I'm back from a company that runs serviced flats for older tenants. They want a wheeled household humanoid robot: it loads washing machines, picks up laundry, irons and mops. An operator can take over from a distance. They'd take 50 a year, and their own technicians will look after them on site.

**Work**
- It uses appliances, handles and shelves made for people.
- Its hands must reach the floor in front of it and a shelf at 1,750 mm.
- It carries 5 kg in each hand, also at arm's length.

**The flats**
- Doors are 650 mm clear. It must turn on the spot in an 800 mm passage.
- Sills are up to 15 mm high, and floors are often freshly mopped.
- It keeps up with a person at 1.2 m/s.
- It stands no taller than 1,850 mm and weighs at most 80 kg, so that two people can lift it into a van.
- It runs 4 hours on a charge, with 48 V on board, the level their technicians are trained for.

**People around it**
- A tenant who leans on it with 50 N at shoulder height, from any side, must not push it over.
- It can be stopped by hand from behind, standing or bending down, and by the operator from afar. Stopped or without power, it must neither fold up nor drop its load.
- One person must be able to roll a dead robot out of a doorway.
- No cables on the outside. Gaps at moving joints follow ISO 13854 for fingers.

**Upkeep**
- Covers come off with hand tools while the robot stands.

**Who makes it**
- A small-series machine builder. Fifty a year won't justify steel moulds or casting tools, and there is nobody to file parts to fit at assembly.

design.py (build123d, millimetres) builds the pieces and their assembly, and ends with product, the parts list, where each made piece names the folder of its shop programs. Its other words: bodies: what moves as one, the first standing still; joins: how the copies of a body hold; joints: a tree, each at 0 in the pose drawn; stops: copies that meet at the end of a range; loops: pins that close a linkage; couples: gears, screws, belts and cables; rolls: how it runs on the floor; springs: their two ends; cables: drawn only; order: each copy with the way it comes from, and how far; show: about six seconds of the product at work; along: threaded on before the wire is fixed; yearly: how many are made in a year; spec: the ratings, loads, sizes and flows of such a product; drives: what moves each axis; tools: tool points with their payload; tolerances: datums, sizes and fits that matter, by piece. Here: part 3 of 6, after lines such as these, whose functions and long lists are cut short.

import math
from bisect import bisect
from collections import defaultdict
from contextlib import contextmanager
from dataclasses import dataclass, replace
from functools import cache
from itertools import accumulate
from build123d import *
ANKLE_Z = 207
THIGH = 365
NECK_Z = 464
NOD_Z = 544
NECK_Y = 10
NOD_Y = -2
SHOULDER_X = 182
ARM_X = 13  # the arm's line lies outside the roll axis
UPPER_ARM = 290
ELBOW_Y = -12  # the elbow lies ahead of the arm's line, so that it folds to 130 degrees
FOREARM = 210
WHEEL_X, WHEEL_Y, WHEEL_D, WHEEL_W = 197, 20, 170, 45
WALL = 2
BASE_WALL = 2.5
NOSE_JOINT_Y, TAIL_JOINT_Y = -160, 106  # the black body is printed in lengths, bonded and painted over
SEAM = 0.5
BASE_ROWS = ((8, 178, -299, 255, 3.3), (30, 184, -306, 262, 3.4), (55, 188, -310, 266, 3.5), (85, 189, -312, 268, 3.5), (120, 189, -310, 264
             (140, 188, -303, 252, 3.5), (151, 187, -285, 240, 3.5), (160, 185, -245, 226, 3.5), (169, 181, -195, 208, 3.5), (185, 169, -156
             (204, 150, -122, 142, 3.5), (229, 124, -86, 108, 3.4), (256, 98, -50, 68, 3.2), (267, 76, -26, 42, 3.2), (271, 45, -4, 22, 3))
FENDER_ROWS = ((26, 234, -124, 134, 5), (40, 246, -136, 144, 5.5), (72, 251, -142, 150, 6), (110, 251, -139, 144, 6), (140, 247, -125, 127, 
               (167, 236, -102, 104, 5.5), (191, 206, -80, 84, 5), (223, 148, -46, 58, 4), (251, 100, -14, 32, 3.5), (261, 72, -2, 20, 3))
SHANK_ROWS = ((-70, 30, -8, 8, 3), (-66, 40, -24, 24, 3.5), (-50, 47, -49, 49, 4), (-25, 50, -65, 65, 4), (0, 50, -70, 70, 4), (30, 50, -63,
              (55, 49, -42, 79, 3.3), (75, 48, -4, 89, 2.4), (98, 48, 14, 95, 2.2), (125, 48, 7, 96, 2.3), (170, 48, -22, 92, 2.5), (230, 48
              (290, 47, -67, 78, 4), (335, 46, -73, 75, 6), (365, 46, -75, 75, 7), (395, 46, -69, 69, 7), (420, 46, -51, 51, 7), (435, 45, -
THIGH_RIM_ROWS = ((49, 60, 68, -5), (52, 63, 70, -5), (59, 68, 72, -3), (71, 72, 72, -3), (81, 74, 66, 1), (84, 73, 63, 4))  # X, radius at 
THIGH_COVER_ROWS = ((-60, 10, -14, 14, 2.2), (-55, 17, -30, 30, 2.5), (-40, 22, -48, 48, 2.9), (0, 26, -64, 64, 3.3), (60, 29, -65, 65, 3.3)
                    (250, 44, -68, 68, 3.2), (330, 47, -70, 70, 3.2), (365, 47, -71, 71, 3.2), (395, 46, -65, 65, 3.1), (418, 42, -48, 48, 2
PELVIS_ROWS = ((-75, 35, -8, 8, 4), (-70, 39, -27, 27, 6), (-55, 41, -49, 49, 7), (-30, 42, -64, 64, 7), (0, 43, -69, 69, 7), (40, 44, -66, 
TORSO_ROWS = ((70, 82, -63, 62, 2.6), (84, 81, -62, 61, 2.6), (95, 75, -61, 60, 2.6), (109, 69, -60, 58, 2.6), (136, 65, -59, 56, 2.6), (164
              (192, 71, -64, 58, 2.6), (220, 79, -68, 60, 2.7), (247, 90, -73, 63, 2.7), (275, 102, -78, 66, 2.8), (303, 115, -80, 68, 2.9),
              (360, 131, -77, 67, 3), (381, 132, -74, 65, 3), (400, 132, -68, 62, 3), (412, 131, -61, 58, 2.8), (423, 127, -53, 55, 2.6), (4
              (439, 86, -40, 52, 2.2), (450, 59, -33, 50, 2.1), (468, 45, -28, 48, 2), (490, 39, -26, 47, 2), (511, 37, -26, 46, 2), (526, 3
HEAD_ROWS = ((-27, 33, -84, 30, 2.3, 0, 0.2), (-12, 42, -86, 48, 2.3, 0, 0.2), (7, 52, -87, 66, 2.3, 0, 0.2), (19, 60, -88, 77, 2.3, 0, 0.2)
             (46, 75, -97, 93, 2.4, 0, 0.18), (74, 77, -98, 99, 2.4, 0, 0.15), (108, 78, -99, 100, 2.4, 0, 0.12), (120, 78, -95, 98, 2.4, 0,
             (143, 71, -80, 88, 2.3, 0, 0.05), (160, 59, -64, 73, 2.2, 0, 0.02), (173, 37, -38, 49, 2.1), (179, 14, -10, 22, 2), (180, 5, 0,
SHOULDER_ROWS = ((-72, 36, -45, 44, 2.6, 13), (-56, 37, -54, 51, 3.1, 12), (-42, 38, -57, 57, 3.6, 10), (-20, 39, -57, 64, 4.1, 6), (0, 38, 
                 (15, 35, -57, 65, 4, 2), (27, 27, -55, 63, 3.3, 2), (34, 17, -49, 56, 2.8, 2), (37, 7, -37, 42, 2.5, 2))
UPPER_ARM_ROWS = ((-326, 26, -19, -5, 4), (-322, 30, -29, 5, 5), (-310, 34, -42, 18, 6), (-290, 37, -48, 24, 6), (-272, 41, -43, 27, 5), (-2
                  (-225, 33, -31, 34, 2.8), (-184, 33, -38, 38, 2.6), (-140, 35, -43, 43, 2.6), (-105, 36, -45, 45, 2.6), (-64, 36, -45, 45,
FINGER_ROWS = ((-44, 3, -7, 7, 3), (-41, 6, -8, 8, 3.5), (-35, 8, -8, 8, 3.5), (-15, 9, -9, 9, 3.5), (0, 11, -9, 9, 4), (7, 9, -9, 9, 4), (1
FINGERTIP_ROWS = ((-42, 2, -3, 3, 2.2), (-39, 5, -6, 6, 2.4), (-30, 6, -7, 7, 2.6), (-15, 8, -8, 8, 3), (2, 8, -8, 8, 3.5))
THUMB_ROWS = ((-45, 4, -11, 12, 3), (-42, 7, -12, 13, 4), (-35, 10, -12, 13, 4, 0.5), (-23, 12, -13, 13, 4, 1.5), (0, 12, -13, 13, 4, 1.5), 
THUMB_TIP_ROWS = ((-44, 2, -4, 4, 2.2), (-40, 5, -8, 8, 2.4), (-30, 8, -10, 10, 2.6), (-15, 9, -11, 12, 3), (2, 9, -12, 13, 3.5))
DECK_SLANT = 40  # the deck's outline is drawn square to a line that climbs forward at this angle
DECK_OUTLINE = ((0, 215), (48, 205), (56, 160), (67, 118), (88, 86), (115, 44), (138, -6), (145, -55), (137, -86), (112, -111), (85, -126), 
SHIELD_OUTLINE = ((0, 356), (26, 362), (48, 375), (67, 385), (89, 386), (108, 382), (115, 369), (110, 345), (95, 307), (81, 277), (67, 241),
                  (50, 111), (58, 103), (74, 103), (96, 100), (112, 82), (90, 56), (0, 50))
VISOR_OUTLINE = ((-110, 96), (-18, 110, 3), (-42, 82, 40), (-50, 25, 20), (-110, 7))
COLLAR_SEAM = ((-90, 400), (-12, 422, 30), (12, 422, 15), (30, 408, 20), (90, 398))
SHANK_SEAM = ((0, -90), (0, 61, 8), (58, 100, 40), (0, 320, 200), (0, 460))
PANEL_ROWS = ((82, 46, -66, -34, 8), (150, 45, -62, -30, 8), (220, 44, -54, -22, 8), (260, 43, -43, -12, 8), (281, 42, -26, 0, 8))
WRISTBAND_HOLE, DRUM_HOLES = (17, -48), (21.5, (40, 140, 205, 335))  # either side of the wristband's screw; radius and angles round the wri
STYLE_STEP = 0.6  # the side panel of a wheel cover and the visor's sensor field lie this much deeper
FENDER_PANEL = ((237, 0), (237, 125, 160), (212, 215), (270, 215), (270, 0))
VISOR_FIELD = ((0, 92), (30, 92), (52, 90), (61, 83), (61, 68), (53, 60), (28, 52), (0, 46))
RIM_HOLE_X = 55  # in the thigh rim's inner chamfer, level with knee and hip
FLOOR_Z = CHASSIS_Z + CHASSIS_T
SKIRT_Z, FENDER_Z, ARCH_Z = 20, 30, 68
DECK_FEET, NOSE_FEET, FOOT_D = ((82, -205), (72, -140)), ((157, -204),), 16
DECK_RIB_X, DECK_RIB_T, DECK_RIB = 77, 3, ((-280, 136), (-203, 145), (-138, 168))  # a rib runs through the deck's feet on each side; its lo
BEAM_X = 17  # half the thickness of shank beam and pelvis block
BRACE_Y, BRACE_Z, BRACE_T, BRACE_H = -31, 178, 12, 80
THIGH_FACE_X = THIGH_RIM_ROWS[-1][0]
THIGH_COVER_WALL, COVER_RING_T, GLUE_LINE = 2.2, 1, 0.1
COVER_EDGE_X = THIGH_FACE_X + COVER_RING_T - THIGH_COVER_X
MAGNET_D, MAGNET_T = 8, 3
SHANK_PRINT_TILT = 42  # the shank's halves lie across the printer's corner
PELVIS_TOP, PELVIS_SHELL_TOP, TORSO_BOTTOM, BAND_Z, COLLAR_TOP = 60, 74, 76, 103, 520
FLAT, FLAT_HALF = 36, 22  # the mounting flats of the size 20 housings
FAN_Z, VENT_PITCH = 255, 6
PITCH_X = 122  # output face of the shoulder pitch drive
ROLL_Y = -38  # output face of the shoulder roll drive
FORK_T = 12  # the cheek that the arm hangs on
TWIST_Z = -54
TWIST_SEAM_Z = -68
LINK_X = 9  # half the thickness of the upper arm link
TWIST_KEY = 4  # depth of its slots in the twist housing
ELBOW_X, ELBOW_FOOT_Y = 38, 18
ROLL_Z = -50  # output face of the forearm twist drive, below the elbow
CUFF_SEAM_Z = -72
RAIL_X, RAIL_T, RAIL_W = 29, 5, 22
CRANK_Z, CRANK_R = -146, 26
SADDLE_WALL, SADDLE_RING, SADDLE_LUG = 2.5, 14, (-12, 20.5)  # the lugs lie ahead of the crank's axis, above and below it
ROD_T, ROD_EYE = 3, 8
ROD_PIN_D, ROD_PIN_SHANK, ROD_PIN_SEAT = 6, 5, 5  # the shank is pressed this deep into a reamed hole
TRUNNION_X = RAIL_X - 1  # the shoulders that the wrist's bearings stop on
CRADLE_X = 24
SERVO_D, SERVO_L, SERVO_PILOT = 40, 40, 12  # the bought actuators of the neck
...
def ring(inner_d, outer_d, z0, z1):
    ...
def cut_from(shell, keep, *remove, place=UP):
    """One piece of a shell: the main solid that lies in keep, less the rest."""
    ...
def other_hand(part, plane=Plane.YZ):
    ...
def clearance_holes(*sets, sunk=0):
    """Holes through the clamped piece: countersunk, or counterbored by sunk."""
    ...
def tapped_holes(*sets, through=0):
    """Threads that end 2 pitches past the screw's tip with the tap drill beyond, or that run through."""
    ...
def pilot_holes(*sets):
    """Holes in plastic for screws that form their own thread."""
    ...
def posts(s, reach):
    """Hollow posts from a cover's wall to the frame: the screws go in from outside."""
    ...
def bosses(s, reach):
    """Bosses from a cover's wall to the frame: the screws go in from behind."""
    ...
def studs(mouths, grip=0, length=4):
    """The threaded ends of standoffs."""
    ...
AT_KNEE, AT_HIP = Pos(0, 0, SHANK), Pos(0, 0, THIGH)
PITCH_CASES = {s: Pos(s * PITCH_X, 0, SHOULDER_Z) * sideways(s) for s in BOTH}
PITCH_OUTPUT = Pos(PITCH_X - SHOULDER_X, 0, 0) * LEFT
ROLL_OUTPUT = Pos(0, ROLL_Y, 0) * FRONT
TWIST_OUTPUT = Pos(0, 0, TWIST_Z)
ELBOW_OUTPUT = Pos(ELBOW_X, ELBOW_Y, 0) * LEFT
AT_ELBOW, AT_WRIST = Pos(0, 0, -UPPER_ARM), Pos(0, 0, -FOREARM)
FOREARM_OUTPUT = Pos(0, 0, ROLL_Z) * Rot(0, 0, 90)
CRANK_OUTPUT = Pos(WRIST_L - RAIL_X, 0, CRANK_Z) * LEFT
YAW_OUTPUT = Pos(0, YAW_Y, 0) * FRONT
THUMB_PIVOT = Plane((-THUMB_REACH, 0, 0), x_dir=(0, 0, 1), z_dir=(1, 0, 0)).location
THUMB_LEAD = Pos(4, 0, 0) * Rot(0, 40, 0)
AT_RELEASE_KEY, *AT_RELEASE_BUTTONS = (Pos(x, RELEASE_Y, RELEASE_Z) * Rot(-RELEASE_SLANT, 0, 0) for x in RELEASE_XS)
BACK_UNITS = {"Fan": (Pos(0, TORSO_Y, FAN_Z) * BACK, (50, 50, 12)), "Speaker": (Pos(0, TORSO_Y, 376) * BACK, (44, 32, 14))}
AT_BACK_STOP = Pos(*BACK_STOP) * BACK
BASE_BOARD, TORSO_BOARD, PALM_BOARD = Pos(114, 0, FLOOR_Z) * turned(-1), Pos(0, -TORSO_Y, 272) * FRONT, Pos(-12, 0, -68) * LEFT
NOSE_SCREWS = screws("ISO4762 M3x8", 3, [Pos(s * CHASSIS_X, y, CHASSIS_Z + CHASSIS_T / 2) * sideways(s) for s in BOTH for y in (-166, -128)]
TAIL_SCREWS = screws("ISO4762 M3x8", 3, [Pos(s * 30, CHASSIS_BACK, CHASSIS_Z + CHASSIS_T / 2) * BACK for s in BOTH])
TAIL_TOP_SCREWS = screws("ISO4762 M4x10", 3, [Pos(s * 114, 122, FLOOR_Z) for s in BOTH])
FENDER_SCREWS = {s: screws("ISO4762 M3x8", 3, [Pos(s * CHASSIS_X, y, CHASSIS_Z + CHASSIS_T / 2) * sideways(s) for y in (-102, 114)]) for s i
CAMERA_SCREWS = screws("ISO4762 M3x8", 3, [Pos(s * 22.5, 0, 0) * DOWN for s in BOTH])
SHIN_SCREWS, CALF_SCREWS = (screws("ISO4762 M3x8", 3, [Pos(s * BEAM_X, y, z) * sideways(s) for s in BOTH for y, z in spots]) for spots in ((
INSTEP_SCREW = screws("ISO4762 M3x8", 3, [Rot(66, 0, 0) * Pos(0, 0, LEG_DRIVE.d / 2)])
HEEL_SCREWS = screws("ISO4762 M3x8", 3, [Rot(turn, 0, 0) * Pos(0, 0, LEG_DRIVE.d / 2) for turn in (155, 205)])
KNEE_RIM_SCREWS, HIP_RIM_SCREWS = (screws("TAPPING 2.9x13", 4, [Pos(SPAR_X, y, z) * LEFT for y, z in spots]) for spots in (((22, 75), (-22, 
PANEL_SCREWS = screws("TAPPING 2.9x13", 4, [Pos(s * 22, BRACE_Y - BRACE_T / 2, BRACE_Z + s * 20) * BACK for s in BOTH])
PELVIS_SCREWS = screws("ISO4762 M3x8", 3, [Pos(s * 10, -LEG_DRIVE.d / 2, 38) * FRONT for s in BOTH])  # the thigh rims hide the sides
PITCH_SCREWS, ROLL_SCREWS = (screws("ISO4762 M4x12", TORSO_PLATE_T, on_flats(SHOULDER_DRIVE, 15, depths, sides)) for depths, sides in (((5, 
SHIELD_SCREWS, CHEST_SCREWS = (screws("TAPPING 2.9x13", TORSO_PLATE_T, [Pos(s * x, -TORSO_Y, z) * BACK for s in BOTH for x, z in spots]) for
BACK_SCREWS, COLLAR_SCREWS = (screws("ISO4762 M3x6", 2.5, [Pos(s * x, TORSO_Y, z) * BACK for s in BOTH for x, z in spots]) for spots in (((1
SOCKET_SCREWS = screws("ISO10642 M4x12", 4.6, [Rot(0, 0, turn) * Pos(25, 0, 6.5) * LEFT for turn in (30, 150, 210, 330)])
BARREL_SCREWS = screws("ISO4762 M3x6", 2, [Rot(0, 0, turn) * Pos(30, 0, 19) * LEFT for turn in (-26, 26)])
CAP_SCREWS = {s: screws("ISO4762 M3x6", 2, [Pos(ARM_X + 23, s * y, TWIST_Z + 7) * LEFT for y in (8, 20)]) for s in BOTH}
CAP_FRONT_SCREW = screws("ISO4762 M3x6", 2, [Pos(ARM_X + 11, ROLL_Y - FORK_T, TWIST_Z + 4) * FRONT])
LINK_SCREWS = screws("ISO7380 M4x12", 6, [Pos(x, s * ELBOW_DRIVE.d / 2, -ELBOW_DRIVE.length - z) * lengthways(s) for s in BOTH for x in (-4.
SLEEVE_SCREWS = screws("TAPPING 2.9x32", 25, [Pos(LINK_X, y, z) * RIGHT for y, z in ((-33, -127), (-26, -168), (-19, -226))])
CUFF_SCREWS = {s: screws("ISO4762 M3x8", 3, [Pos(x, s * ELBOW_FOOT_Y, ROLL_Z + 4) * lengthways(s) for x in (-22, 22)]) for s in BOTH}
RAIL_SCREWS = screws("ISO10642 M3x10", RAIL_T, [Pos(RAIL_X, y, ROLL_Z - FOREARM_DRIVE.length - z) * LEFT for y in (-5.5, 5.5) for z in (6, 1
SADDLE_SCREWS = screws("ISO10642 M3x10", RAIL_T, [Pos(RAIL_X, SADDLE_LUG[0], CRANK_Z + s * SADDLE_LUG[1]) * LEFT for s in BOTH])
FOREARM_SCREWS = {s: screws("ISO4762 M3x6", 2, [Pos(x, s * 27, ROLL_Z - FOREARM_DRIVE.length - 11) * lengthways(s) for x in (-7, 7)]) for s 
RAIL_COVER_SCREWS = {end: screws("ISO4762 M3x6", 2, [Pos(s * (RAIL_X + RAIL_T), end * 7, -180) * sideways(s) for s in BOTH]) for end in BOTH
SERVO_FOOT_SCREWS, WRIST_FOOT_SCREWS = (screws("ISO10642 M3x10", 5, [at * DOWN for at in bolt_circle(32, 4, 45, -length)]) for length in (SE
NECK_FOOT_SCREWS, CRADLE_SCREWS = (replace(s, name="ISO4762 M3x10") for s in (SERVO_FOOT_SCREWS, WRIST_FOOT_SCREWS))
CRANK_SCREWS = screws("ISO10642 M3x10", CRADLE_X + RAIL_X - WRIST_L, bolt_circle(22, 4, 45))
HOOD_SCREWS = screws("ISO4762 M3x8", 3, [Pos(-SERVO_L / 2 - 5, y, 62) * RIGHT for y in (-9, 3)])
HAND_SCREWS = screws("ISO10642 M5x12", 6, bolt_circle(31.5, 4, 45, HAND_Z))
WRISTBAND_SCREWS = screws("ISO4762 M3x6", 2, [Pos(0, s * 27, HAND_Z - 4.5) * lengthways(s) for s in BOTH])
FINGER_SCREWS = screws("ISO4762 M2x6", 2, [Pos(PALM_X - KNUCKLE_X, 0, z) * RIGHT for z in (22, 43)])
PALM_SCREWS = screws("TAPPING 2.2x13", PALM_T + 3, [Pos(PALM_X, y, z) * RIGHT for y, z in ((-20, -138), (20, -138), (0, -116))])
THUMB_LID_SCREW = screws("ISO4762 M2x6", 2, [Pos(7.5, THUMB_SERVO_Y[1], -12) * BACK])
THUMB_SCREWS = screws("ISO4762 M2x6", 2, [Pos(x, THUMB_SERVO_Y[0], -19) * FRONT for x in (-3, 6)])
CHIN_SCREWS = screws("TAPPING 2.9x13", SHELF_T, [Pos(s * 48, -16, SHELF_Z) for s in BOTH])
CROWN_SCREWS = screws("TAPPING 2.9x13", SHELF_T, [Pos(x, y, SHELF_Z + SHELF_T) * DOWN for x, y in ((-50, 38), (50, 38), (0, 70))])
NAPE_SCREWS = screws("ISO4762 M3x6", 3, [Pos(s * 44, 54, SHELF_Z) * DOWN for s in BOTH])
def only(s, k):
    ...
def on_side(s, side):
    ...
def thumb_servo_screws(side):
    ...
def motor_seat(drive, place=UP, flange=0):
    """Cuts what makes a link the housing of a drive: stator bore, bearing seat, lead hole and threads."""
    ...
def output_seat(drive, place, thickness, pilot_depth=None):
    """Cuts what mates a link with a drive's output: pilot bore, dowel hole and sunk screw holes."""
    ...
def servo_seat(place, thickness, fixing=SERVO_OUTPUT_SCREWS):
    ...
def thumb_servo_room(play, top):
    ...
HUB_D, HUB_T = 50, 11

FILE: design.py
def make_shoulder_hub():
    with BuildPart() as hub:
        add(rod(HUB_D - 0.02, 0, HUB_T))
        output_seat(SHOULDER_DRIVE, UP, HUB_T)
        tapped_holes(SOCKET_SCREWS)
    return hub.part


def make_shoulder_socket():
    face = SHOULDER_X - PITCH_X - FLAT
    with BuildPart() as socket:
        add(rod(60, 1, face + 1.5))
        add([bore(HUB_D, HUB_T - 1, Pos(0, 0, 1) * DOWN), block(y=(-FLAT_HALF - ROLL_KEY_PLAY / 2, FLAT_HALF + ROLL_KEY_PLAY / 2), z=(face, FAR))], mode=CUT)  # the slot keys the roll housing
        add([rod(14, 0, face), block((0, FAR), (-4.5, 4.5), (face - 8, face))], mode=CUT)  # cable way
        clearance_holes(ROLL_SCREWS.placed(ROLL_OUTPUT).seen_from(PITCH_OUTPUT), sunk=10)
        clearance_holes(replace(SOCKET_SCREWS, grip=6))
        tapped_holes(BARREL_SCREWS, BARREL_SCREWS.placed(turned(-1)))
    return socket.part


@cache
def make_left_shoulder_fork():
    outer, top, twist = ROLL_Y - FORK_T, TWIST_Z + 14, Pos(ARM_X, 0, 0) * TWIST_OUTPUT
    with BuildPart() as fork:
        extrude(profile(Plane.YZ.offset(-40), (outer, TWIST_Z), (25, TWIST_Z), (25, top), (ROLL_Y, top, 5.5), (ROLL_Y, 30), (outer, 30)), 80)
        extrude(profile(Plane.XZ.offset(-30), (ARM_X - 23, TWIST_Z), (ARM_X + 23, TWIST_Z), (ARM_X + 23, top + 4, 10), (18, 24.5, 22), (-38, 24.5, 24), (ARM_X - 23, top + 4, 10)), 80, mode=KEEP)
        extrude([profile(Plane.XY.offset(TWIST_Z), (ARM_X + s * 14, outer), (ARM_X + s * 34, outer), (ARM_X + s * 34, outer + 12)) for s in BOTH], 24, mode=CUT)
        extrude(facing(Plane.XZ.offset(-outer - 4), belt_line((0, 0), 3.5, (0, -27), 3.5)), 4, mode=CUT)  # cable way: down the cheek and in through the foot
        extrude(facing(Plane.XZ.offset(-outer - 4), belt_line((0, -27), 3.5, (ARM_X, TWIST_Z + 7), 5)), 4, mode=CUT)
        add(rod(8.5, 0, -outer, twist * Pos(0, 0, 7) * FRONT), mode=CUT)
        output_seat(SHOULDER_DRIVE, ROLL_OUTPUT, FORK_T)
        output_seat(ELBOW_DRIVE, twist, 14)
        tapped_holes(*CAP_SCREWS.values(), CAP_FRONT_SCREW)
    return fork.part


def make_right_shoulder_fork():
    return other_hand(make_left_shoulder_fork())


def key_slots(width, floor):
    """Two opposite slots along Z."""
    half = (width + KEY_PLAY) / 2
    add([turned(s) * block((-half, half), (floor, FAR)) for s in BOTH], mode=CUT)


def make_twist_housing():
    r = ELBOW_DRIVE.d / 2
    with BuildPart() as housing:
        with BuildSketch(Plane.XY.offset(-ELBOW_DRIVE.length)):
            Circle(r)
            add(profile(Plane.XY, *symmetric((LINK_X + 4, -r - TWIST_KEY), (0.8 * r, -0.6 * r), (0.8 * r, 0.6 * r), (LINK_X + 4, r + TWIST_KEY))))  # its flanks are tangent
        extrude(amount=-ARM_MOTOR.length)
        key_slots(2 * LINK_X, r)  # the link's prongs bear on their walls
        motor_seat(ELBOW_DRIVE)
        tapped_holes(LINK_SCREWS, through=10)
    return housing.part


def make_upper_arm_link():
    """Forked round the twist housing at the top; its eye is the housing of the elbow's motor."""
    r, top, plane = ELBOW_DRIVE.d / 2, TWIST_Z - ELBOW_DRIVE.length - 1, Plane.YZ.offset(-LINK_X)
    with BuildPart() as link:
        with BuildSketch(plane) as outline:
            add(profile(Plane.XY, (-r - 6, top), (-r, top), (-r, -116, 7), (-28, -123, 7), (-28, -148, 9), (28, -148, 9), (28, -123, 7), (r, -116, 7), (r, top), (r + 6, top),
                        (r + 6, -136, 30), (28, -185, 60), (ELBOW_Y + r - 2, -UPPER_ARM), (-24, -UPPER_ARM), (-24, -232, 60), (-r - 6, -136, 30)))
            with Locations((ELBOW_Y, -UPPER_ARM)):
                Circle(r)
            fillet([v for v in outline.vertices() if v.X < 0 and 20 < v.Y + UPPER_ARM < r], 7)
        extrude(amount=2 * LINK_X)
        add(rod(2 * r, -ELBOW_DRIVE.length - ARM_MOTOR.length, -ELBOW_DRIVE.length, AT_ELBOW * ELBOW_OUTPUT))
        extrude(profile(plane, (-19, -160, 8), (22, -160, 8), (13, -246, 8), (-11, -246, 8)), 2 * LINK_X, mode=CUT)
        motor_seat(ELBOW_DRIVE, AT_ELBOW * ELBOW_OUTPUT)
        clearance_holes(LINK_SCREWS.placed(TWIST_OUTPUT), SLEEVE_SCREWS)
    return link.part


def make_elbow_fork():
    outer, top, half = ELBOW_X + 6, ROLL_Z + 12, ELBOW_FOOT_Y
    with BuildPart() as fork:
        extrude(profile(Plane.XZ.offset(-40), (-27, ROLL_Z), (ELBOW_X, ROLL_Z, 4), (outer, -30, 10), (outer, 30), (ELBOW_X, 30), (ELBOW_X, top, 5.5), (-27, top)), 80)
        extrude(profile(Plane.YZ.offset(-30), (-half, ROLL_Z), (half, ROLL_Z), (half, top + 2, 8), (ELBOW_Y + 17, 22, 21), (ELBOW_Y - 33, 22, 21), (-half, top + 2, 8)), 80, mode=KEEP)
        extrude(facing(Plane.YZ.offset(outer - 3), belt_line((ELBOW_Y, 0), 3.5, (ELBOW_Y, -24), 3.5)), 3, mode=CUT)  # cable way: down the cheek and in through the foot
        extrude(facing(Plane.YZ.offset(outer - 8), belt_line((ELBOW_Y, -24), 3.5, (0, ROLL_Z + 6), 3.5)), 8, mode=CUT)
        add(rod(6.5, 0, outer, Pos(0, 0, ROLL_Z + 6) * LEFT), mode=CUT)
        output_seat(ELBOW_DRIVE, ELBOW_OUTPUT, 6)
        output_seat(FOREARM_DRIVE, FOREARM_OUTPUT, 12)
        tapped_holes(*CUFF_SCREWS.values())
    return fork.part


def make_forearm_housing():
    with BuildPart() as housing:
        extrude(window(Plane.XY.offset(-FOREARM_DRIVE.length), 0, 0, 54, 2 * RAIL_X + 4, 14), -WRIST_MOTOR.length)
        key_slots(RAIL_W, RAIL_X)
        motor_seat(FOREARM_DRIVE)
        tapped_holes(*(s.seen_from(FOREARM_OUTPUT) for s in (RAIL_SCREWS, RAIL_SCREWS.placed(turned(-1)), *FOREARM_SCREWS.values())), through=12)
    return housing.part


def make_forearm_rail():
    wrist = AT_WRIST * Pos(RAIL_X, 0, 0) * RIGHT
    with BuildPart() as rail:
        extrude(profile(Plane.YZ.offset(RAIL_X), *symmetric((RAIL_W / 2, CUFF_SEAM_Z - 3, 2), (RAIL_W / 2, -104, 20), (16.5, CRANK_Z + 25, 10), (16.5, CRANK_Z - 25, 10), (12.5, -FOREARM - 13, 12.5))), RAIL_T)
        add([bore(SEATS["6800"], RAIL_T - 1, wrist), rod(16.5, -RAIL_T, 0, wrist)], mode=CUT)
        clearance_holes(RAIL_SCREWS, WRIST_FOOT_SCREWS.placed(turned(-1) * CRANK_OUTPUT), SADDLE_SCREWS, on_side(SADDLE_SCREWS, -1).placed(turned(-1)))
        tapped_holes(*(only(s, 0) for s in RAIL_COVER_SCREWS.values()), through=RAIL_T)
    return rail.part

def make_wrist_saddle():
    """Ties the rails into a frame. Its ring holds the pitch actuator's output end, so that the rod's force runs along the rail beside it."""
    plane, r, (y, z), nose = Plane(Pos(-RAIL_X, 0, CRANK_Z) * LEFT), SERVO_D / 2 + SADDLE_WALL, SADDLE_LUG, WRIST_L - RAIL_X - 1.5
    with BuildPart() as saddle:
        extrude([facing(plane, belt_line((0, 0), r, (y, s * z), 3.2)) for s in BOTH], 2 * RAIL_X)
        add([block(x, (-5, FAR)) for x in ((-FAR, nose - SADDLE_RING), (nose, FAR))], mode=CUT)  # open at the back, for the lead and the crank
        add(block((-FAR, 14 - RAIL_X), z=(CRANK_Z - 7, CRANK_Z + 7)), mode=CUT)  # over the front socket
        add(rod(SERVO_D + SLIP, 0, 2 * RAIL_X, plane.location), mode=CUT)
        tapped_holes(SADDLE_SCREWS, on_side(SADDLE_SCREWS, -1))
    return saddle.part


def make_wrist_crank():
    height = CRANK_SCREWS.grip
    with BuildPart() as crank:
        extrude(facing(Plane.XY, belt_line((0, 0), 16, (CRANK_R, 0), 5.5)), height)
        servo_seat(UP, height, CRANK_SCREWS)
        add(rod(ROD_PIN_SHANK, 0, height, Pos(CRANK_R, 0, 0)), mode=CUT)
    return crank.part


def make_wrist_rod():
    span = FOREARM + CRANK_Z
    with BuildPart() as push:
        with BuildSketch():
            SlotCenterToCenter(span, ROD_EYE + 4, rotation=90)
            with Locations((0, span / 2), (0, -span / 2)):
                Circle(ROD_EYE / 2, mode=CUT)
        extrude(amount=ROD_T)
    return push.part


def make_rod_pin(stock=0):
    """Its shoulder leaves the rod 0.2 of float, and its flat head passes inside the rail. Stock is what is ground off a side."""
    (shank, journal), head = (d / 2 + stock for d in ROD_PIN_STEPS[:2]), ROD_PIN_STEPS[2]
    return turned_piece((0, -ROD_PIN_SEAT), (shank - 0.3 - stock, -ROD_PIN_SEAT), (shank, 0.6 + 2 * stock - ROD_PIN_SEAT), (shank, 0), (journal, 0), (journal, head), (4.5, head), (4.5, head + 1), (0, head + 1))


def make_rod_bush():
    return ring(ROD_PIN_D + 0.02, ROD_EYE + PRESS, 0, ROD_T)


def make_wrist_cradle():
    """Holds the yaw actuator. Its trunnions are milled from the solid."""
    inner, foot, back, (journal, _, width) = SERVO_D / 2 + 0.5, YAW_Y + WRIST_L, CRANK_R + 5, BEARINGS["6800"]
    with BuildPart() as cradle:
        extrude(profile(Plane.YZ.offset(-CRADLE_X), (back, -16), (back, 16), (foot - 2, 16), (-8, 7, 8), (-8, -7, 8), (foot - 2, -16)), 2 * CRADLE_X)
        add([rod(journal + 2, -TRUNNION_X, TRUNNION_X, LEFT), rod(journal - SLIP, -TRUNNION_X - width, TRUNNION_X + width, LEFT)])
        add(block((-inner, inner), (-FAR, foot)), mode=CUT)
        add(rod(ROD_PIN_SHANK, -ROD_PIN_SEAT - 1.5, 0, Pos(CRADLE_X, CRANK_R, 0) * LEFT), mode=CUT)
        clearance_holes(CRADLE_SCREWS.placed(YAW_OUTPUT), sunk=back - foot - CRADLE_SCREWS.grip)
    return cradle.part


def make_wrist_strap():
    with BuildPart() as strap:
        with BuildSketch(Plane.XZ.offset(-YAW_Y)) as drum:
            Circle(26)
            with Locations((0, HAND_Z / 2)):
                Rectangle(26, -HAND_Z)
            fillet([v for v in drum.vertices() if -26 < v.Y < -15], 4.5)
        extrude(amount=3)
        extrude(profile(Plane.XZ.offset(-YAW_Y), *symmetric((13, HAND_Z), (13, 22, 5))), 7)
        extrude(profile(Plane.XY.offset(HAND_Z), *symmetric((13, YAW_Y), (19, -15, 9), (19, 18, 9))), 6)
        servo_seat(YAW_OUTPUT, 7)  # the screw heads show on the strap
        add([rod(14, HAND_Z, HAND_Z + 6), *(rod(3, 0, 3, YAW_OUTPUT * Rot(0, 0, turn) * Pos(DRUM_HOLES[0], 0, 0)) for turn in DRUM_HOLES[1])], mode=CUT)
        clearance_holes(HAND_SCREWS)
    return strap.part


# ---------------------------------------------------------------- hand
def make_palm_frame():
    inner, under = PALM_X - PALM_T, HAND_Z - 8
    with BuildPart() as frame:
        extrude(profile(Plane.YZ.offset(inner), *symmetric((11, under), (11, THUMB_SERVO_Z - 4, 4.5), (34, THUMB_SERVO_Z - 4, 4), (34, KNUCKLE_Z + 14, 4))), PALM_T)
        extrude(profile(Plane.YZ.offset(inner), *symmetric((11, -86), (11, under, 4.5), (16, under), (16, HAND_Z))), PALM_BOARD.position.X - inner)
        extrude(profile(Plane.XY.offset(under), (inner, -27, 10), (19, -27, 12), (19, 27, 12), (inner, 27, 10)), 8)
        add([bore(20, 8, Pos(0, 0, HAND_Z)), *(rod(3, under, HAND_Z, Pos(THUMB_X, s * THUMB_Y, 0)) for s in BOTH)], mode=CUT)
        tapped_holes(HAND_SCREWS, through=8)
        tapped_holes(*(thumb_servo_screws(s) for s in BOTH), through=PALM_T)
        tapped_holes(studs([PALM_BOARD * Pos(*at) for at in HAND_BOARD_HOLES]), through=10)
        tapped_holes(WRISTBAND_SCREWS)
        clearance_holes(*(FINGER_SCREWS.placed(Pos(KNUCKLE_X, y, KNUCKLE_Z)) for y, _ in FINGERS.values()), sunk=2)
        clearance_holes(PALM_SCREWS)
    return frame.part


def pin_hole(d, x, z):
    return rod(d, -20, 20, Pos(x, 0, z) * BACK)


def make_finger_frame():
    """Holds one finger's knuckle, link and actuator. The knuckle is at the origin."""
    foot, (x, z) = PALM_X - KNUCKLE_X, ACTUATOR_PIN
    with BuildPart() as frame:
        extrude(profile(Plane.XZ.offset(-2.5), (3.7, -3.9, 3.6), (3.7, 2.5, 4), (-1, 8, 4), (9, z - 3.5, 2), (x + 3.5, z - 3.5, 3), (x + 3.5, z + 3.5, 3), (5, z + 3.5, 3), (0, 51, 3),
                        (foot, 49), (foot, 16), (-3.5, -3.9, 4)), 5)
        add([pin_hole(3.05, 0, 0), pin_hole(2, -LINK_PIN, LINK_PIN), pin_hole(2, x, z)], mode=CUT)
        tapped_holes(FINGER_SCREWS)
    return frame.part


def make_finger_link():
    """From the frame's pin, at the origin, across to the fingertip's. It is cranked to pass both joint pins."""
    x, z = 2 * LINK_PIN, -PHALANX
    with BuildPart() as link:
        with BuildSketch():
            add(profile(Plane.XY, (-1.4, 0), (-1.4, -8.3, 6), (x - 1.4, z + 7.7, 6), (x - 1.4, z), (x + 1.4, z), (x + 1.4, z + 8.3, 6), (1.4, -7.7, 6), (1.4, 0)))
            with Locations((0, 0), (x, z)):
                Circle(2.5)
                Circle(1.025, mode=CUT)
        extrude(amount=1.5)
    return link.part


def make_finger():
    with BuildPart() as finger:
        add(skin(FINGER_ROWS))
        add([block(y=(-2.7, 4.3), z=(-11, FAR)), block(y=(-2.7, 4.3), z=(-FAR, 10 - PHALANX)), block((-FAR, 7.5), (2.3, 4.3))], mode=CUT)
        add([pin_hole(TIGHT_3, 0, 0), pin_hole(TIGHT_3, 0, -PHALANX), pin_hole(TIGHT_2, *CRANK_PIN)], mode=CUT)
    return finger.part


def tip_shell(rows, room):
    """The last bone of a finger or thumb: room for the joint, and a flat for the pad."""
    with BuildPart() as bone:
        add(skin(rows))
        extrude(profile(Plane.XZ.offset(-20), (-20, -room), (room + 0.5, -room, room), (room + 0.5, 10), (-20, 10)), 40, mode=CUT)
        extrude(profile(Plane.XZ.offset(-20), (PAD_X, -60), (PAD_X, PAD_Z + 12), (-20, PAD_Z + 20), (-20, -60)), 40, mode=CUT)
    return bone.part


def make_fingertip():
    with BuildPart() as bone:
        add(tip_shell(FINGERTIP_ROWS, 9))
        extrude(window(Plane.XY.offset(TANG_Z), 0, 0, TANG + SOCKET_PLAY, TANG + SOCKET_PLAY, 0), -TANG_Z, mode=CUT)
    return bone.part


def make_fingertip_core():
    """Carries the joint's and the link's pins, whose load nylon would not bear"""
    half = TANG / 2
    with BuildPart() as core:
        extrude(profile(Plane.XZ.offset(-half), (-half, TANG_Z), (half, TANG_Z), (half, -8, 2), (5, -4, 3), (7, 7, 2.8), (-4.2, 4, 3.5), (-4.2, -4, 3), (-half, -8, 2)), TANG)
        add([pin_hole(3.05, 0, 0), pin_hole(2, LINK_PIN, LINK_PIN)], mode=CUT)
    return core.part


def make_thumb_tip():
    with BuildPart() as bone:
        add(tip_shell(THUMB_TIP_ROWS, 11))
        extrude(profile(Plane.XZ.offset(-8), (-4.2, -14), (4.5, -14), (7, 7, 2.8), (-4.2, 4, 3.5)), 13)
        add([pin_hole(3.3, 0, 0), pin_hole(2.1, LINK_PIN, LINK_PIN)], mode=CUT)
    return bone.part


def make_finger_pad():
    with BuildPart() as pad:
        with BuildSketch():
            SlotOverall(22, 10, rotation=90)
        extrude(amount=PAD_T)
    return pad.part


def make_thumb():
    """Holds the flexion servo under the lid, and turns on its own pin through both cheeks of the clevis."""
    with BuildPart() as thumb:
        add(skin(THUMB_ROWS))
        add([block(y=(THUMB_LID_Y, FAR)), thumb_servo_room(0.1, THUMB_LID_Y), block(y=(-5.2, FAR), z=(-FAR, 10 - PHALANX))], mode=CUT)
        add([block(y=y, z=(-8, FAR)) for y in ((THUMB_SERVO_Y[1], FAR), (FAR_LUG_Y - FAR_LUG_T - 0.2, THUMB_SERVO_Y[0]))], mode=CUT)
        extrude(profile(Plane.XZ.offset(-THUMB_LID_Y), (-8.5, -7), (0, -7), (8.5, -27), (-4, -27)), 2, mode=CUT)  # way for the link
        add([pin_hole(RUNNING_3, 0, 0), pin_hole(TIGHT_3, 0, -PHALANX), rod(3, 0, 20, THUMB_LEAD)], mode=CUT)
        clearance_holes(THUMB_SCREWS, sunk=4)
    return thumb.part


def make_thumb_lid():
    with BuildPart() as lid:
        add(skin(THUMB_ROWS))
        add([block(y=(-FAR, THUMB_LID_Y)).cut(*posts(THUMB_LID_SCREW, 5)), pin_hole(PRINTED_3, 0, 0), pin_hole(PRINTED_3, 0, -PHALANX)], mode=CUT)
        clearance_holes(THUMB_LID_SCREW, sunk=8)
    return lid.part


def make_thumb_lug():
    """A clevis round the flexion servo. It carries the thumb's pivot pin, the servo's drive pins and the link's pin"""
    (inner, outer), near, far = LUG_WEB, LUG_Y + LUG_T, FAR_LUG_Y - FAR_LUG_T
    with BuildPart() as lug:
        extrude(profile(Plane.XZ.offset(-near), *symmetric((LUG_HALF + 1, -LUG_HALF - 1, 7), (LUG_HALF + 1, LINK_PIN, 10), (LUG_HALF, inner), (LUG_HALF, LUG_END))), near - far)
        add(prism(profile(Plane.YZ.offset(-10), (FAR_LUG_Y, -10), (LUG_Y, -10), (LUG_Y, inner, 2.2), (FAR_LUG_Y, inner, 2.2)), 20), mode=CUT)
        add([prism(profile(Plane.YZ.offset(-10), (s * LUG_TANG / 2, outer, 2.2), (s * 12, outer), (s * 12, LUG_END), (s * LUG_TANG / 2, LUG_END)), 20) for s in BOTH], mode=CUT)
        add([pin_hole(3, 0, 0), pin_hole(2, -LINK_PIN, LINK_PIN), *(pin_hole(2, 0, z) for z in DRIVE_PINS)], mode=CUT)
    return lug.part


def make_thumb_knuckle():
    """Turns on the swing servo's square, and carries the clevis."""
    low, high, play = THUMB_SERVO_Z - THUMB_Z, HAND_Z - 8.3 - THUMB_Z, SOCKET_PLAY / 2
    socket = symmetric((12, 0), (12, LUG_WEB[1] + play), (LUG_TANG / 2 + play, LUG_WEB[1] + play, 2.1), (LUG_TANG / 2 + play, LUG_END))
    with BuildPart() as knuckle:
        revolve(profile(Plane.XZ, (0, low + 0.3), (10.5, low + 0.3, 4), (10.5, 13, 4), (4.5, 13), (4.5, high), (0, high)), Axis.Z)
        extrude(profile(Plane(THUMB_PIVOT * LEFT), *socket), LUG_HALF + play, both=True, mode=CUT)
        extrude(window(Plane(Pos(0, 0, low) * Rot(0, 0, 45)), 0, 0, 6.1, 6.1, 0), 4.1, mode=CUT)
        add(rod(3.3, high - 9, high), mode=CUT)
    return knuckle.part


# ---------------------------------------------------------------- base covers
PANEL_FITTINGS = [("Release key", AT_RELEASE_KEY, 22), *(("Release button", at, 16) for at in AT_RELEASE_BUTTONS),
                  ("Stop button", Pos(*STOP_BUTTON), 22), ("Power button", Pos(*POWER_BUTTON), 16), ("Charge socket", Pos(*CHARGE_SOCKET), 16)]  # panel holes to IEC 60947-5-1
DECK_EYES = [Pos(s * DECK_EYE[0], *DECK_EYE[1:]) for s in BOTH]
SONARS = [Pos(s * SONAR[0], *SONAR[1:]) * FRONT for s in BOTH]
AT_BUMPER_EYE = Pos(*BUMPER_EYE) * FRONT


def on_chassis(spots):
    return [Pos(s * x, y, FLOOR_Z) for s in BOTH for x, y in spots]


@cache
def base_shell():
    """Every cover comes off while the robot stands: the deck lifts off its magnets, and the others' screws are driven from outside"""
    pads = [(at, 22, 23) for at in DECK_EYES] + [(at, d, d - 1) for _, at, d in PANEL_FITTINGS]
    with BuildPart() as room:
        add(skin(BASE_ROWS, BASE_WALL))
        add([rod(d + 12, -30, -BASE_WALL, at) for at, d, _ in pads])
        add([*posts(NOSE_SCREWS, 30), *posts(TAIL_SCREWS, 50), *posts(TAIL_TOP_SCREWS, 150)], mode=CUT)
        extrude([profile(Plane.YZ.offset(s * DECK_RIB_X - DECK_RIB_T / 2), *DECK_RIB, (DECK_RIB[-1][0], ANKLE_Z), (DECK_RIB[0][0], ANKLE_Z)) for s in BOTH], DECK_RIB_T, mode=CUT)  # the deck's ribs
        add([*(rod(FOOT_D, 0, 150, at) for at in on_chassis(DECK_FEET + NOSE_FEET)), *(rod(13, 0, 30, at) for at in SONARS),
             prism(window(Plane(AT_BUMPER_EYE).offset(-CAMERA_SCREWS.grip), 0, 0, 98, 35, 9), 60)], mode=CUT)
        add([block((-WIPER_X, WIPER_X), y, (WIPER_Z + WIPER_T, FAR)) for y in ((-WIPER_ROOT - 10, -TAIL_JOINT_Y), (TAIL_JOINT_Y + 1, WIPER_ROOT))], mode=CUT)  # ribs for the wipers
    with BuildPart() as shell:
        add(skin(BASE_ROWS))
        add([round_body((0, 0), (r, 0, 1.5), *([(r + 2, -8, 12), (r + 14, -22)] if at in DECK_EYES else [(r + 9, -22)]), (0, -22), place=at) for at, _, r in pads])
        add(room.part, mode=CUT)
        add(block(z=(-FAR, SKIRT_Z)), mode=CUT)
        extrude([profile(Plane.XZ.offset(171), (s * 68, 0), (s * 98, 60, 25), (s * 130, ARCH_Z, 40), (s * 220, ARCH_Z), (s * 220, 0)) for s in BOTH], 150, mode=CUT)  # castor arches
        extrude([profile(Plane.XZ.offset(-300), (s * 88, 0), (s * 88, ARCH_Z, 25), (s * 220, ARCH_Z), (s * 220, 0)) for s in BOTH], 140, mode=CUT)  # the rear ones
        extrude([profile(Plane.YZ.offset(x), (WHEEL_Y - 101, 0), (WHEEL_Y + 101, 0), (WHEEL_Y + 101, 183, 95), (WHEEL_Y - 101, 183, 95)) for x in (-250, 150)], 100, mode=CUT)  # wheel arches
        with BuildSketch(Plane.XZ.offset(-30)):  # the shank leans out through this notch
            with Locations((0, NOTCH_Z + NOTCH_RISE)):
                Ellipse(NOTCH_X, NOTCH_RISE)
                Rectangle(2 * NOTCH_X, 80, align=(Align.CENTER, Align.MIN))
        extrude(amount=160, mode=CUT)
        extrude(profile(Plane.XY.offset(180), *symmetric((NOTCH_X, 0), (NOTCH_X, NOTCH_BACK, 30))), 120, mode=CUT)
        extrude(window(Plane(AT_BUMPER_EYE), 0, 0, 92, 29, 7), 60, mode=CUT)
        add([*(rod(d + 0.3, -10, 1, at) for at, d, _ in pads), *(rod(7 + BOND, -1, 40, at) for at in SONARS), rod(12, -5, 1, AT_BUMPER_EYE),
             *(rod(11, -3, 30, s.seats[0]) for s in FENDER_SCREWS.values())], mode=CUT)
        extrude([window(Plane.XZ.offset(-280), 0, z, 110, 4, 1.9) for z in (104, 113, 122)], 35, mode=CUT)  # vents
        add([rod(MAGNET_D + SOCKET_PLAY, 0, MAGNET_T, at) for at in on_chassis(DECK_FEET)], mode=CUT)
        clearance_holes(NOSE_SCREWS, TAIL_SCREWS, TAIL_TOP_SCREWS, sunk=150)
        clearance_holes(CAMERA_SCREWS.placed(AT_BUMPER_EYE))
    return shell.part


def deck_zone(grow):
    return prism(flowing(Plane(Rot(-DECK_SLANT, 0, 0) * FRONT).offset(120), DECK_OUTLINE, grow), 300).cut(block(y=(-20, FAR)))


def make_base_deck():
    return cut_from(base_shell(), deck_zone(0).fuse(*(rod(FOOT_D + 3, -1, 150, at) for at in on_chassis(DECK_FEET))))


def make_ankle_wiper():
    """A rubber lip that closes the notch up to the shank's drum, ahead of it or behind. It sheds what falls in, and gives way to a finger"""
    _, half, front, *_ = next(row for row in SHANK_ROWS if row[0] == 0)
    with BuildPart() as wiper:
        extrude(profile(Plane.XY, *symmetric((half - 14, SEAM - front, 22), (half - 4.5, WIPER_TIP + 3.5, 6), (half - 3, WIPER_TIP), (WIPER_X, WIPER_TIP, 2), (WIPER_X, WIPER_ROOT, 2))), WIPER_T)
    return wiper.part


def make_base_nose():
    rib = (skin(BASE_ROWS, BASE_WALL / 2) & block(z=(70, 82))) - skin(BASE_ROWS, 2 * BASE_WALL)  # stiffens the bumper over the castor arches
    return cut_from(base_shell() + rib, block(y=(-FAR, NOSE_JOINT_Y)), deck_zone(SEAM))


@cache
def make_left_base_flank():
    return cut_from(base_shell(), block((0, FAR), (NOSE_JOINT_Y, WHEEL_Y - SEAM / 2)), deck_zone(SEAM))


def make_right_base_flank():
    return other_hand(make_left_base_flank())


def make_base_saddle():
    return cut_from(base_shell(), block(y=(WHEEL_Y + SEAM / 2, TAIL_JOINT_Y)))


def make_base_tail():
    return cut_from(base_shell(), block(y=(TAIL_JOINT_Y, FAR)))


@cache
def make_left_wheel_cover():
    with BuildPart() as cover:
        add(skin(FENDER_ROWS))
        add(skin(FENDER_ROWS, BASE_WALL), mode=CUT)
        add(block((90, FAR), z=(FENDER_Z, FAR)), mode=KEEP)
        add(skin(BASE_ROWS, -SEAM), mode=CUT)
        add(prism(profile(Plane.XZ.offset(-200), *FENDER_PANEL), 400).cut(skin(FENDER_ROWS, STYLE_STEP)), mode=CUT)
        add([post & skin(FENDER_ROWS, BASE_WALL / 2) for post in posts(FENDER_SCREWS[1], 90)])
        clearance_holes(FENDER_SCREWS[1], sunk=90)
    return cover.part


def make_right_wheel_cover():
    return other_hand(make_left_wheel_cover())


# ---------------------------------------------------------------- leg covers
LEG_OPENING = LEG_DRIVE.d + 2
ON_DIAGONAL = Rot(SHANK_PRINT_TILT, 0, 0)


@cache
def shank_shell():
    fixings = (SHIN_SCREWS, CALF_SCREWS, INSTEP_SCREW, HEEL_SCREWS)
    with BuildPart() as shell:
        add(skin(SHANK_ROWS))
        add(skin(SHANK_ROWS, WALL).cut(*(post for s in fixings for post in posts(s, 40))), mode=CUT)
        add([rod(LEG_OPENING, BEAM_X, 60, at * sideways(s)) for at in (UP, AT_KNEE) for s in BOTH], mode=CUT)
        clearance_holes(*fixings, sunk=40)
    return shell.part


def shank_zone(side):
    return prism(profile(Plane.YZ.offset(-60), *((y + side * SEAM / 2, *rest) for y, *rest in SHANK_SEAM), (side * 120, SHANK_SEAM[-1][1]), (side * 120, SHANK_SEAM[0][1])), 120)


def make_shin_cover():
    return cut_from(shank_shell(), shank_zone(-1), block(z=(-FAR, SEAM)), place=ON_DIAGONAL)


def make_calf_cover():
    return cut_from(shank_shell(), shank_zone(1), block(z=(-FAR, SEAM)), place=ON_DIAGONAL)


def make_heel_cover():
    return cut_from(shank_shell(), block(z=(-FAR, 0)))


def rim_face(inset, x=THIGH_FACE_X):
    _, hip, knee, centre = THIGH_RIM_ROWS[-1]
    return facing(Plane.YZ.offset(x), belt_line((0, centre), knee - inset, (0, THIGH), hip - inset))


def on_rim(*heights):
    """Places on the rim's outer flange, at its front and its back."""
    _, hip, knee, _ = THIGH_RIM_ROWS[-1]
    return [Pos(THIGH_FACE_X, s * (knee + (hip - knee) * z / THIGH - 7.5), z) for z in heights for s in BOTH]


COVER_MAGNETS, COVER_PEGS = [at * RIGHT for at in on_rim(40, 330)], [at * LEFT for at in on_rim(120, 250)]


@cache
def thigh_rim():
    def hoops(inset):
        last = len(THIGH_RIM_ROWS) - 1
        return [facing(Plane.YZ.offset(x + (k == 0) * min(inset, WALL) - (k == last) * min(inset, WALL)), belt_line((0, centre), knee - inset, (0, THIGH), hip - inset))
                for k, (x, hip, knee, centre) in enumerate(THIGH_RIM_ROWS)]
    with BuildPart() as rim:
        loft(hoops(0), ruled=True)
        loft([face for k, face in enumerate(hoops(2.5)) if k != 1], ruled=True, mode=CUT)
        extrude(rim_face(10, THIGH_FACE_X - 3), 4, mode=CUT)
        add([*(rod(MAGNET_D + 4, 0, MAGNET_T + 1.5, at) for at in COVER_MAGNETS), *(round_body((0, 0), (1.5, 0), (1.5, 1.5), (1, 2.5), (0, 2.5), place=at) for at in COVER_PEGS)])
        add([rod(MAGNET_D + 0.3, 0, MAGNET_T, at) for at in COVER_MAGNETS], mode=CUT)
        add([tool for at in (UP, AT_HIP) for tool in (rod(LEG_OPENING + 1, 40, 56, at * LEFT), rod(3.5, -80, 80, at * Pos(RIM_HOLE_X, 0, 0) * FRONT))], mode=CUT)
        extrude([window(Plane.YZ.offset(40), s * BRACE_Y, BRACE_Z, BRACE_T + 2, BRACE_H + 2, 1) for s in BOTH], 16, mode=CUT)  # either hand
        add(bosses(KNEE_RIM_SCREWS, 11) + bosses(HIP_RIM_SCREWS, 11))
        pilot_holes(KNEE_RIM_SCREWS, HIP_RIM_SCREWS)
    return rim.part


def make_knee_rim():
    return cut_from(thigh_rim(), block(z=(-FAR, BRACE_Z)))  # the rim is in two lengths for the printer


def make_hip_rim():
    return cut_from(thigh_rim(), block(z=(BRACE_Z, FAR)))


def make_cover_ring():
    """Bonded under the thigh cover. The rim's magnets hold it, so that the cover pulls off for work on knee, hip and harness"""
    with BuildPart() as keeper:
        extrude(rim_face(1), COVER_RING_T)
        extrude(rim_face(12.5), COVER_RING_T, mode=CUT)
        add([rod(3.8, 0, COVER_RING_T, at) for at in COVER_PEGS], mode=CUT)
    return keeper.part


def make_thigh_cover():
    with BuildPart() as cover:
        add(skin(THIGH_COVER_ROWS))
        add(skin(THIGH_COVER_ROWS, THIGH_COVER_WALL), mode=CUT)
        add(block((COVER_EDGE_X, FAR)), mode=KEEP)
    return cover.part


def make_thigh_panel():
    (bottom, *_), (top, *_) = PANEL_ROWS[0], PANEL_ROWS[-1]
    with BuildPart() as panel:
        add(skin(PANEL_ROWS))
        add((skin(PANEL_ROWS, WALL) & block(z=(bottom + WALL, top - WALL))).cut(*bosses(PANEL_SCREWS, 40)), mode=CUT)
        extrude(profile(Plane.YZ.offset(-60), (-52, bottom - 1), (BRACE_Y - BRACE_T / 2, 130), (BRACE_Y - BRACE_T / 2, 225), (-14, top + 1), (20, top + 1), (20, bottom - 1)), 120, mode=CUT)
        pilot_holes(PANEL_SCREWS)
    return panel.part


def make_pelvis_shell():
    """The front half; turned round, it is the rear half too."""
    with BuildPart() as shell:
        add(skin(PELVIS_ROWS))
        add(skin(PELVIS_ROWS, WALL).cut(block(z=(PELVIS_SHELL_TOP - WALL, FAR)), *posts(PELVIS_SCREWS, 40)), mode=CUT)
        add(block(y=(-FAR, -SEAM / 2), z=(-FAR, PELVIS_SHELL_TOP)), mode=KEEP)
        add([rod(LEG_OPENING, -60, 60, LEFT), rod(WAIST_DRIVE.output_d + 2, 66, 90)], mode=CUT)
        clearance_holes(PELVIS_SCREWS, sunk=40)
    return shell.part


# ---------------------------------------------------------------- torso covers
MICROPHONES = [Pos(x, MICROPHONE_Y, MICROPHONE_Z) * FRONT for x in MICROPHONE_XS]


def hip_reliefs(grow):
    """The room that the thigh plates take when the hip is fully bent"""
    plane = Plane(Rot(-25, 0, 0) * FRONT)
    return [prism(profile(plane, (s * (47.5 - grow), 0), (s * (47.5 - grow), 63 + grow), (s * (59 - grow), 71 + grow, 20), (s * 95, 78 + grow), (s * 95, 0)), 130) for s in BOTH]

@cache
def torso_shell():
    outside, inside = (BACK_SCREWS, COLLAR_SCREWS), (SHIELD_SCREWS, CHEST_SCREWS)
    (fan, (width, _, depth)), rear = BACK_UNITS["Fan"], Plane.XZ.offset(-80)
    with BuildPart() as room:
        add(skin(TORSO_ROWS, WALL))
        add(rod(34, -12, -BASE_WALL, AT_BACK_STOP))
        add(rod(width + 1, depth + SEAM, 40, fan) - rod(width - 3, 0, 40, fan), mode=CUT)  # the fan's duct
        add([block(z=(-FAR, TORSO_BOTTOM + WALL)), *hip_reliefs(WALL)], mode=CUT)
        add([*(post for s in outside for post in posts(s, 40)), *(boss for s in inside for boss in bosses(s, 50)), *(rod(9, 0, 20, at) for at in MICROPHONES)], mode=CUT)
    with BuildPart() as shell:
        add(skin(TORSO_ROWS))
        add([block(z=(-FAR, TORSO_BOTTOM)), block(z=(COLLAR_TOP, FAR)), *hip_reliefs(0)], mode=CUT)
        add([round_body((0, -12), (39, -12), (39, 13, 2), (0, 13), place=at) for at in PITCH_CASES.values()])
        add(round_body((0, 0), (20, 0, 1.5), (24, -8), (0, -8), place=AT_BACK_STOP))
        add(room.part, mode=CUT)
        add([rod(WAIST_DRIVE.d + 2, 60, 85), rod(22.3, -5, 1, AT_BACK_STOP), *(rod(SHOULDER_DRIVE.d + 2, -15, 20, at) for at in PITCH_CASES.values())], mode=CUT)
        add(prism(window(Plane.XZ.offset(50), 0, MICROPHONE_Z, 130, 8, 3.9), 30).cut(skin(TORSO_ROWS, 0.8)), mode=CUT)
        add([round_body((0, 0), (3.03, 0), (3.03, 3), (1.6, 3), (1.6, 20), (0, 20), place=at) for at in MICROPHONES], mode=CUT)
        extrude([window(rear, 0, FAN_Z + VENT_PITCH * k, length, 3.5, 1.7) for k, length in enumerate((22, 36, 42, 44, 42, 36, 22), -3)], 28, mode=CUT)  # air inlet
        extrude([window(rear, s * 52, 300 + VENT_PITCH * k, 36, 3.5, 1.7) for s in BOTH for k in range(5)], 28, mode=CUT)  # air outlets
        extrude([window(rear, 0, z, 48, 3, 1.4) for z in (367, 376, 385)], 28, mode=CUT)  # over the speaker
        clearance_holes(*outside, sunk=40)
        pilot_holes(*inside)
    return shell.part


def collar_zone(grow):
    return prism(profile(Plane.YZ.offset(-150), *((y, z - grow, *rest) for y, z, *rest in COLLAR_SEAM), (90, FAR), (-90, FAR)), 300)


def shield_zone(grow):
    return prism(flowing(Plane.XZ.offset(SEAM / 2 - grow), SHIELD_OUTLINE, grow), 100)


def glass_zone():
    return prism(profile(Plane.XZ.offset(45), *symmetric((60, 345), (60, 390, 4))), 50)


def make_chest_shield():
    return cut_from(torso_shell(), shield_zone(0))


def make_chest_glass():
    return cut_from(torso_shell(), glass_zone(), shield_zone(SEAM))


def make_chest_shell():
    return cut_from(torso_shell(), block(y=(-FAR, -SEAM / 2)), shield_zone(SEAM), collar_zone(SEAM), glass_zone())


def make_back_shell():
    return cut_from(torso_shell(), block(y=(SEAM / 2, FAR), z=(BAND_Z, FAR)), collar_zone(SEAM))


def make_waist_band():
    return cut_from(torso_shell(), block(y=(SEAM / 2, FAR), z=(0, BAND_Z)))


def make_collar():
    return cut_from(torso_shell(), collar_zone(0))


# ---------------------------------------------------------------- head covers
def make_neck_hood():
    """Carries the collar on into the head, and keeps fingers out of the nodding drive"""
    r, bottom, top = TORSO_ROWS[-1][1], COLLAR_TOP + 1 - NECK_Z, NOD_Z + 12 - NECK_Z
    with BuildPart() as hood:
        revolve(profile(Plane.XZ, (0, bottom), (r, bottom), (r, top, 8), (0, top)), Axis.Z)
        add(round_body((0, 0), (r - WALL, 0), (r - WALL, top - WALL, 6), (0, top - WALL)).cut(*posts(HOOD_SCREWS, 12)), mode=CUT)
        extrude(profile(Plane.YZ.offset(-50), (-16, 0), (-16, 72, 5), (17, top - 6, 5), (17, 120), (50, 120), (50, 0)), 100, mode=KEEP)
        clearance_holes(HOOD_SCREWS, sunk=12)
    return hood.part


@cache
def head_shell():
    neck = Pos(0, NECK_Y - NOD_Y, 0)
    with BuildPart() as shell:
        add(skin(HEAD_ROWS))
        add(skin(HEAD_ROWS, WALL).cut(*bosses(CHIN_SCREWS, 60), *bosses(CROWN_SCREWS, 140), *posts(NAPE_SCREWS, 60)), mode=CUT)
        extrude(profile(Plane.YZ.offset(-90), (-110, -42), (-62, -37, 20), (-30, -14, 30), (20, -12, 30), (110, 14), (110, -80), (-110, -80)), 180, mode=CUT)  # jaw line
        add([rod(80, -70, -10, Rot(turn, 0, 0) * neck) for turn in (-45, 25)], mode=CUT)  # room for the neck at both ends of the nod
        clearance_holes(NAPE_SCREWS, sunk=60)
        pilot_holes(CHIN_SCREWS, CROWN_SCREWS)
    return shell.part


def visor_zone():
    return prism(profile(Plane.YZ.offset(-90), *VISOR_OUTLINE), 180)


def crown_zone(grow):
    return prism(profile(Plane.YZ.offset(-90), (-120, 80), (-30, 98 - grow), (120, 116 - grow), (120, 200), (-120, 200)), 180)


def make_visor():
    with BuildPart() as visor:
        add(cut_from(head_shell(), visor_zone()))
        add(prism(flowing(Plane.XZ.offset(40), VISOR_FIELD), 70).cut(skin(HEAD_ROWS, STYLE_STEP)), mode=CUT)
        add([rod(13, 60, 110, Pos(s * EYE_X, 0, EYE_Z) * FRONT) for s in BOTH], mode=CUT)
        extrude(window(Plane.XZ.offset(60), 0, DEPTH_EYE_Z, 29, 13, 5.5), 50, mode=CUT)
    return visor.part


def make_crown():
    return cut_from(head_shell(), crown_zone(0).fuse(*bosses(replace(CROWN_SCREWS, name="TAPPING 3.9x13", grip=2), 80)), visor_zone())


def make_chin():
    return cut_from(head_shell(), block(y=(-FAR, 4)), crown_zone(SEAM), visor_zone())


def make_nape():
    return cut_from(head_shell(), block(y=(4 + SEAM, FAR)), crown_zone(SEAM))


# ---------------------------------------------------------------- arm covers
def make_shoulder_barrel():
    """The rear half of the cover round the roll drive; turned over, it is the front half too."""
    fixing, half = BARREL_SCREWS.placed(PITCH_OUTPUT), -ROLL_Y - 1.5
    with BuildPart() as barrel:
        add([rod(75, -half, half, FRONT), rod(70, 0, 46, RIGHT)])
        add([rod(71.2, -half, half, FRONT), rod(66, 0, 47, RIGHT).cut(*posts(fixing, 10))], mode=CUT)
        add(block(y=(SEAM / 2, FAR)), mode=KEEP)
        clearance_holes(fixing, sunk=6)
    return barrel.part


def cap_fixings(end):
    return [CAP_SCREWS[end], *([CAP_FRONT_SCREW] if end < 0 else [])]


@cache
def shoulder_cap(end):
    fixings = cap_fixings(end)
    with BuildPart() as cap:
        add(skin(SHOULDER_ROWS))
        add(skin(SHOULDER_ROWS, WALL).cut(*(post for s in fixings for post in posts(s, 30))), mode=CUT)
        extrude(profile(Plane.XZ.offset(ROLL_Y + 0.5), (-60, -48), (14, -38, 30), (70, -5), (70, 60), (-60, 60)), -2 * ROLL_Y - 1, mode=CUT)  # the barrel swings through here
        clearance_holes(*fixings, sunk=30)
    return cut_from(cap.part, block(y=sorted((end * SEAM / 2, end * FAR)), z=(TWIST_SEAM_Z + SEAM, FAR)))


def make_left_front_shoulder_cap():
    return shoulder_cap(-1)


def make_left_rear_shoulder_cap():
    return shoulder_cap(1)


def make_right_front_shoulder_cap():
    return other_hand(shoulder_cap(-1))


def make_right_rear_shoulder_cap():
    return other_hand(shoulder_cap(1))


@cache
def sleeve():
    elbow, recess = Pos(0, ELBOW_Y, -UPPER_ARM), 44.3 - UPPER_ARM
    inner = replace(SLEEVE_SCREWS, grip=SLEEVE_SCREWS.grip - 2 * LINK_X)
    with BuildPart() as shell:
        add(skin(UPPER_ARM_ROWS).cut(*(turned(s) * block((32, FAR), z=(-FAR, recess)) for s in BOTH)))
        add(skin(UPPER_ARM_ROWS, WALL).cut(*posts(inner, 40), *bosses(SLEEVE_SCREWS, 40), *(turned(s) * block((32 - WALL, FAR), z=(-FAR, recess + WALL)) for s in BOTH)), mode=CUT)
        add([rod(ELBOW_DRIVE.d + 2, -60, 60, elbow * LEFT), block(z=(TWIST_SEAM_Z - SEAM, FAR))], mode=CUT)
        clearance_holes(inner, sunk=40)
        pilot_holes(SLEEVE_SCREWS)
    return shell.part


@cache
def make_left_outer_sleeve():
    return cut_from(sleeve(), block((0.1, FAR)))
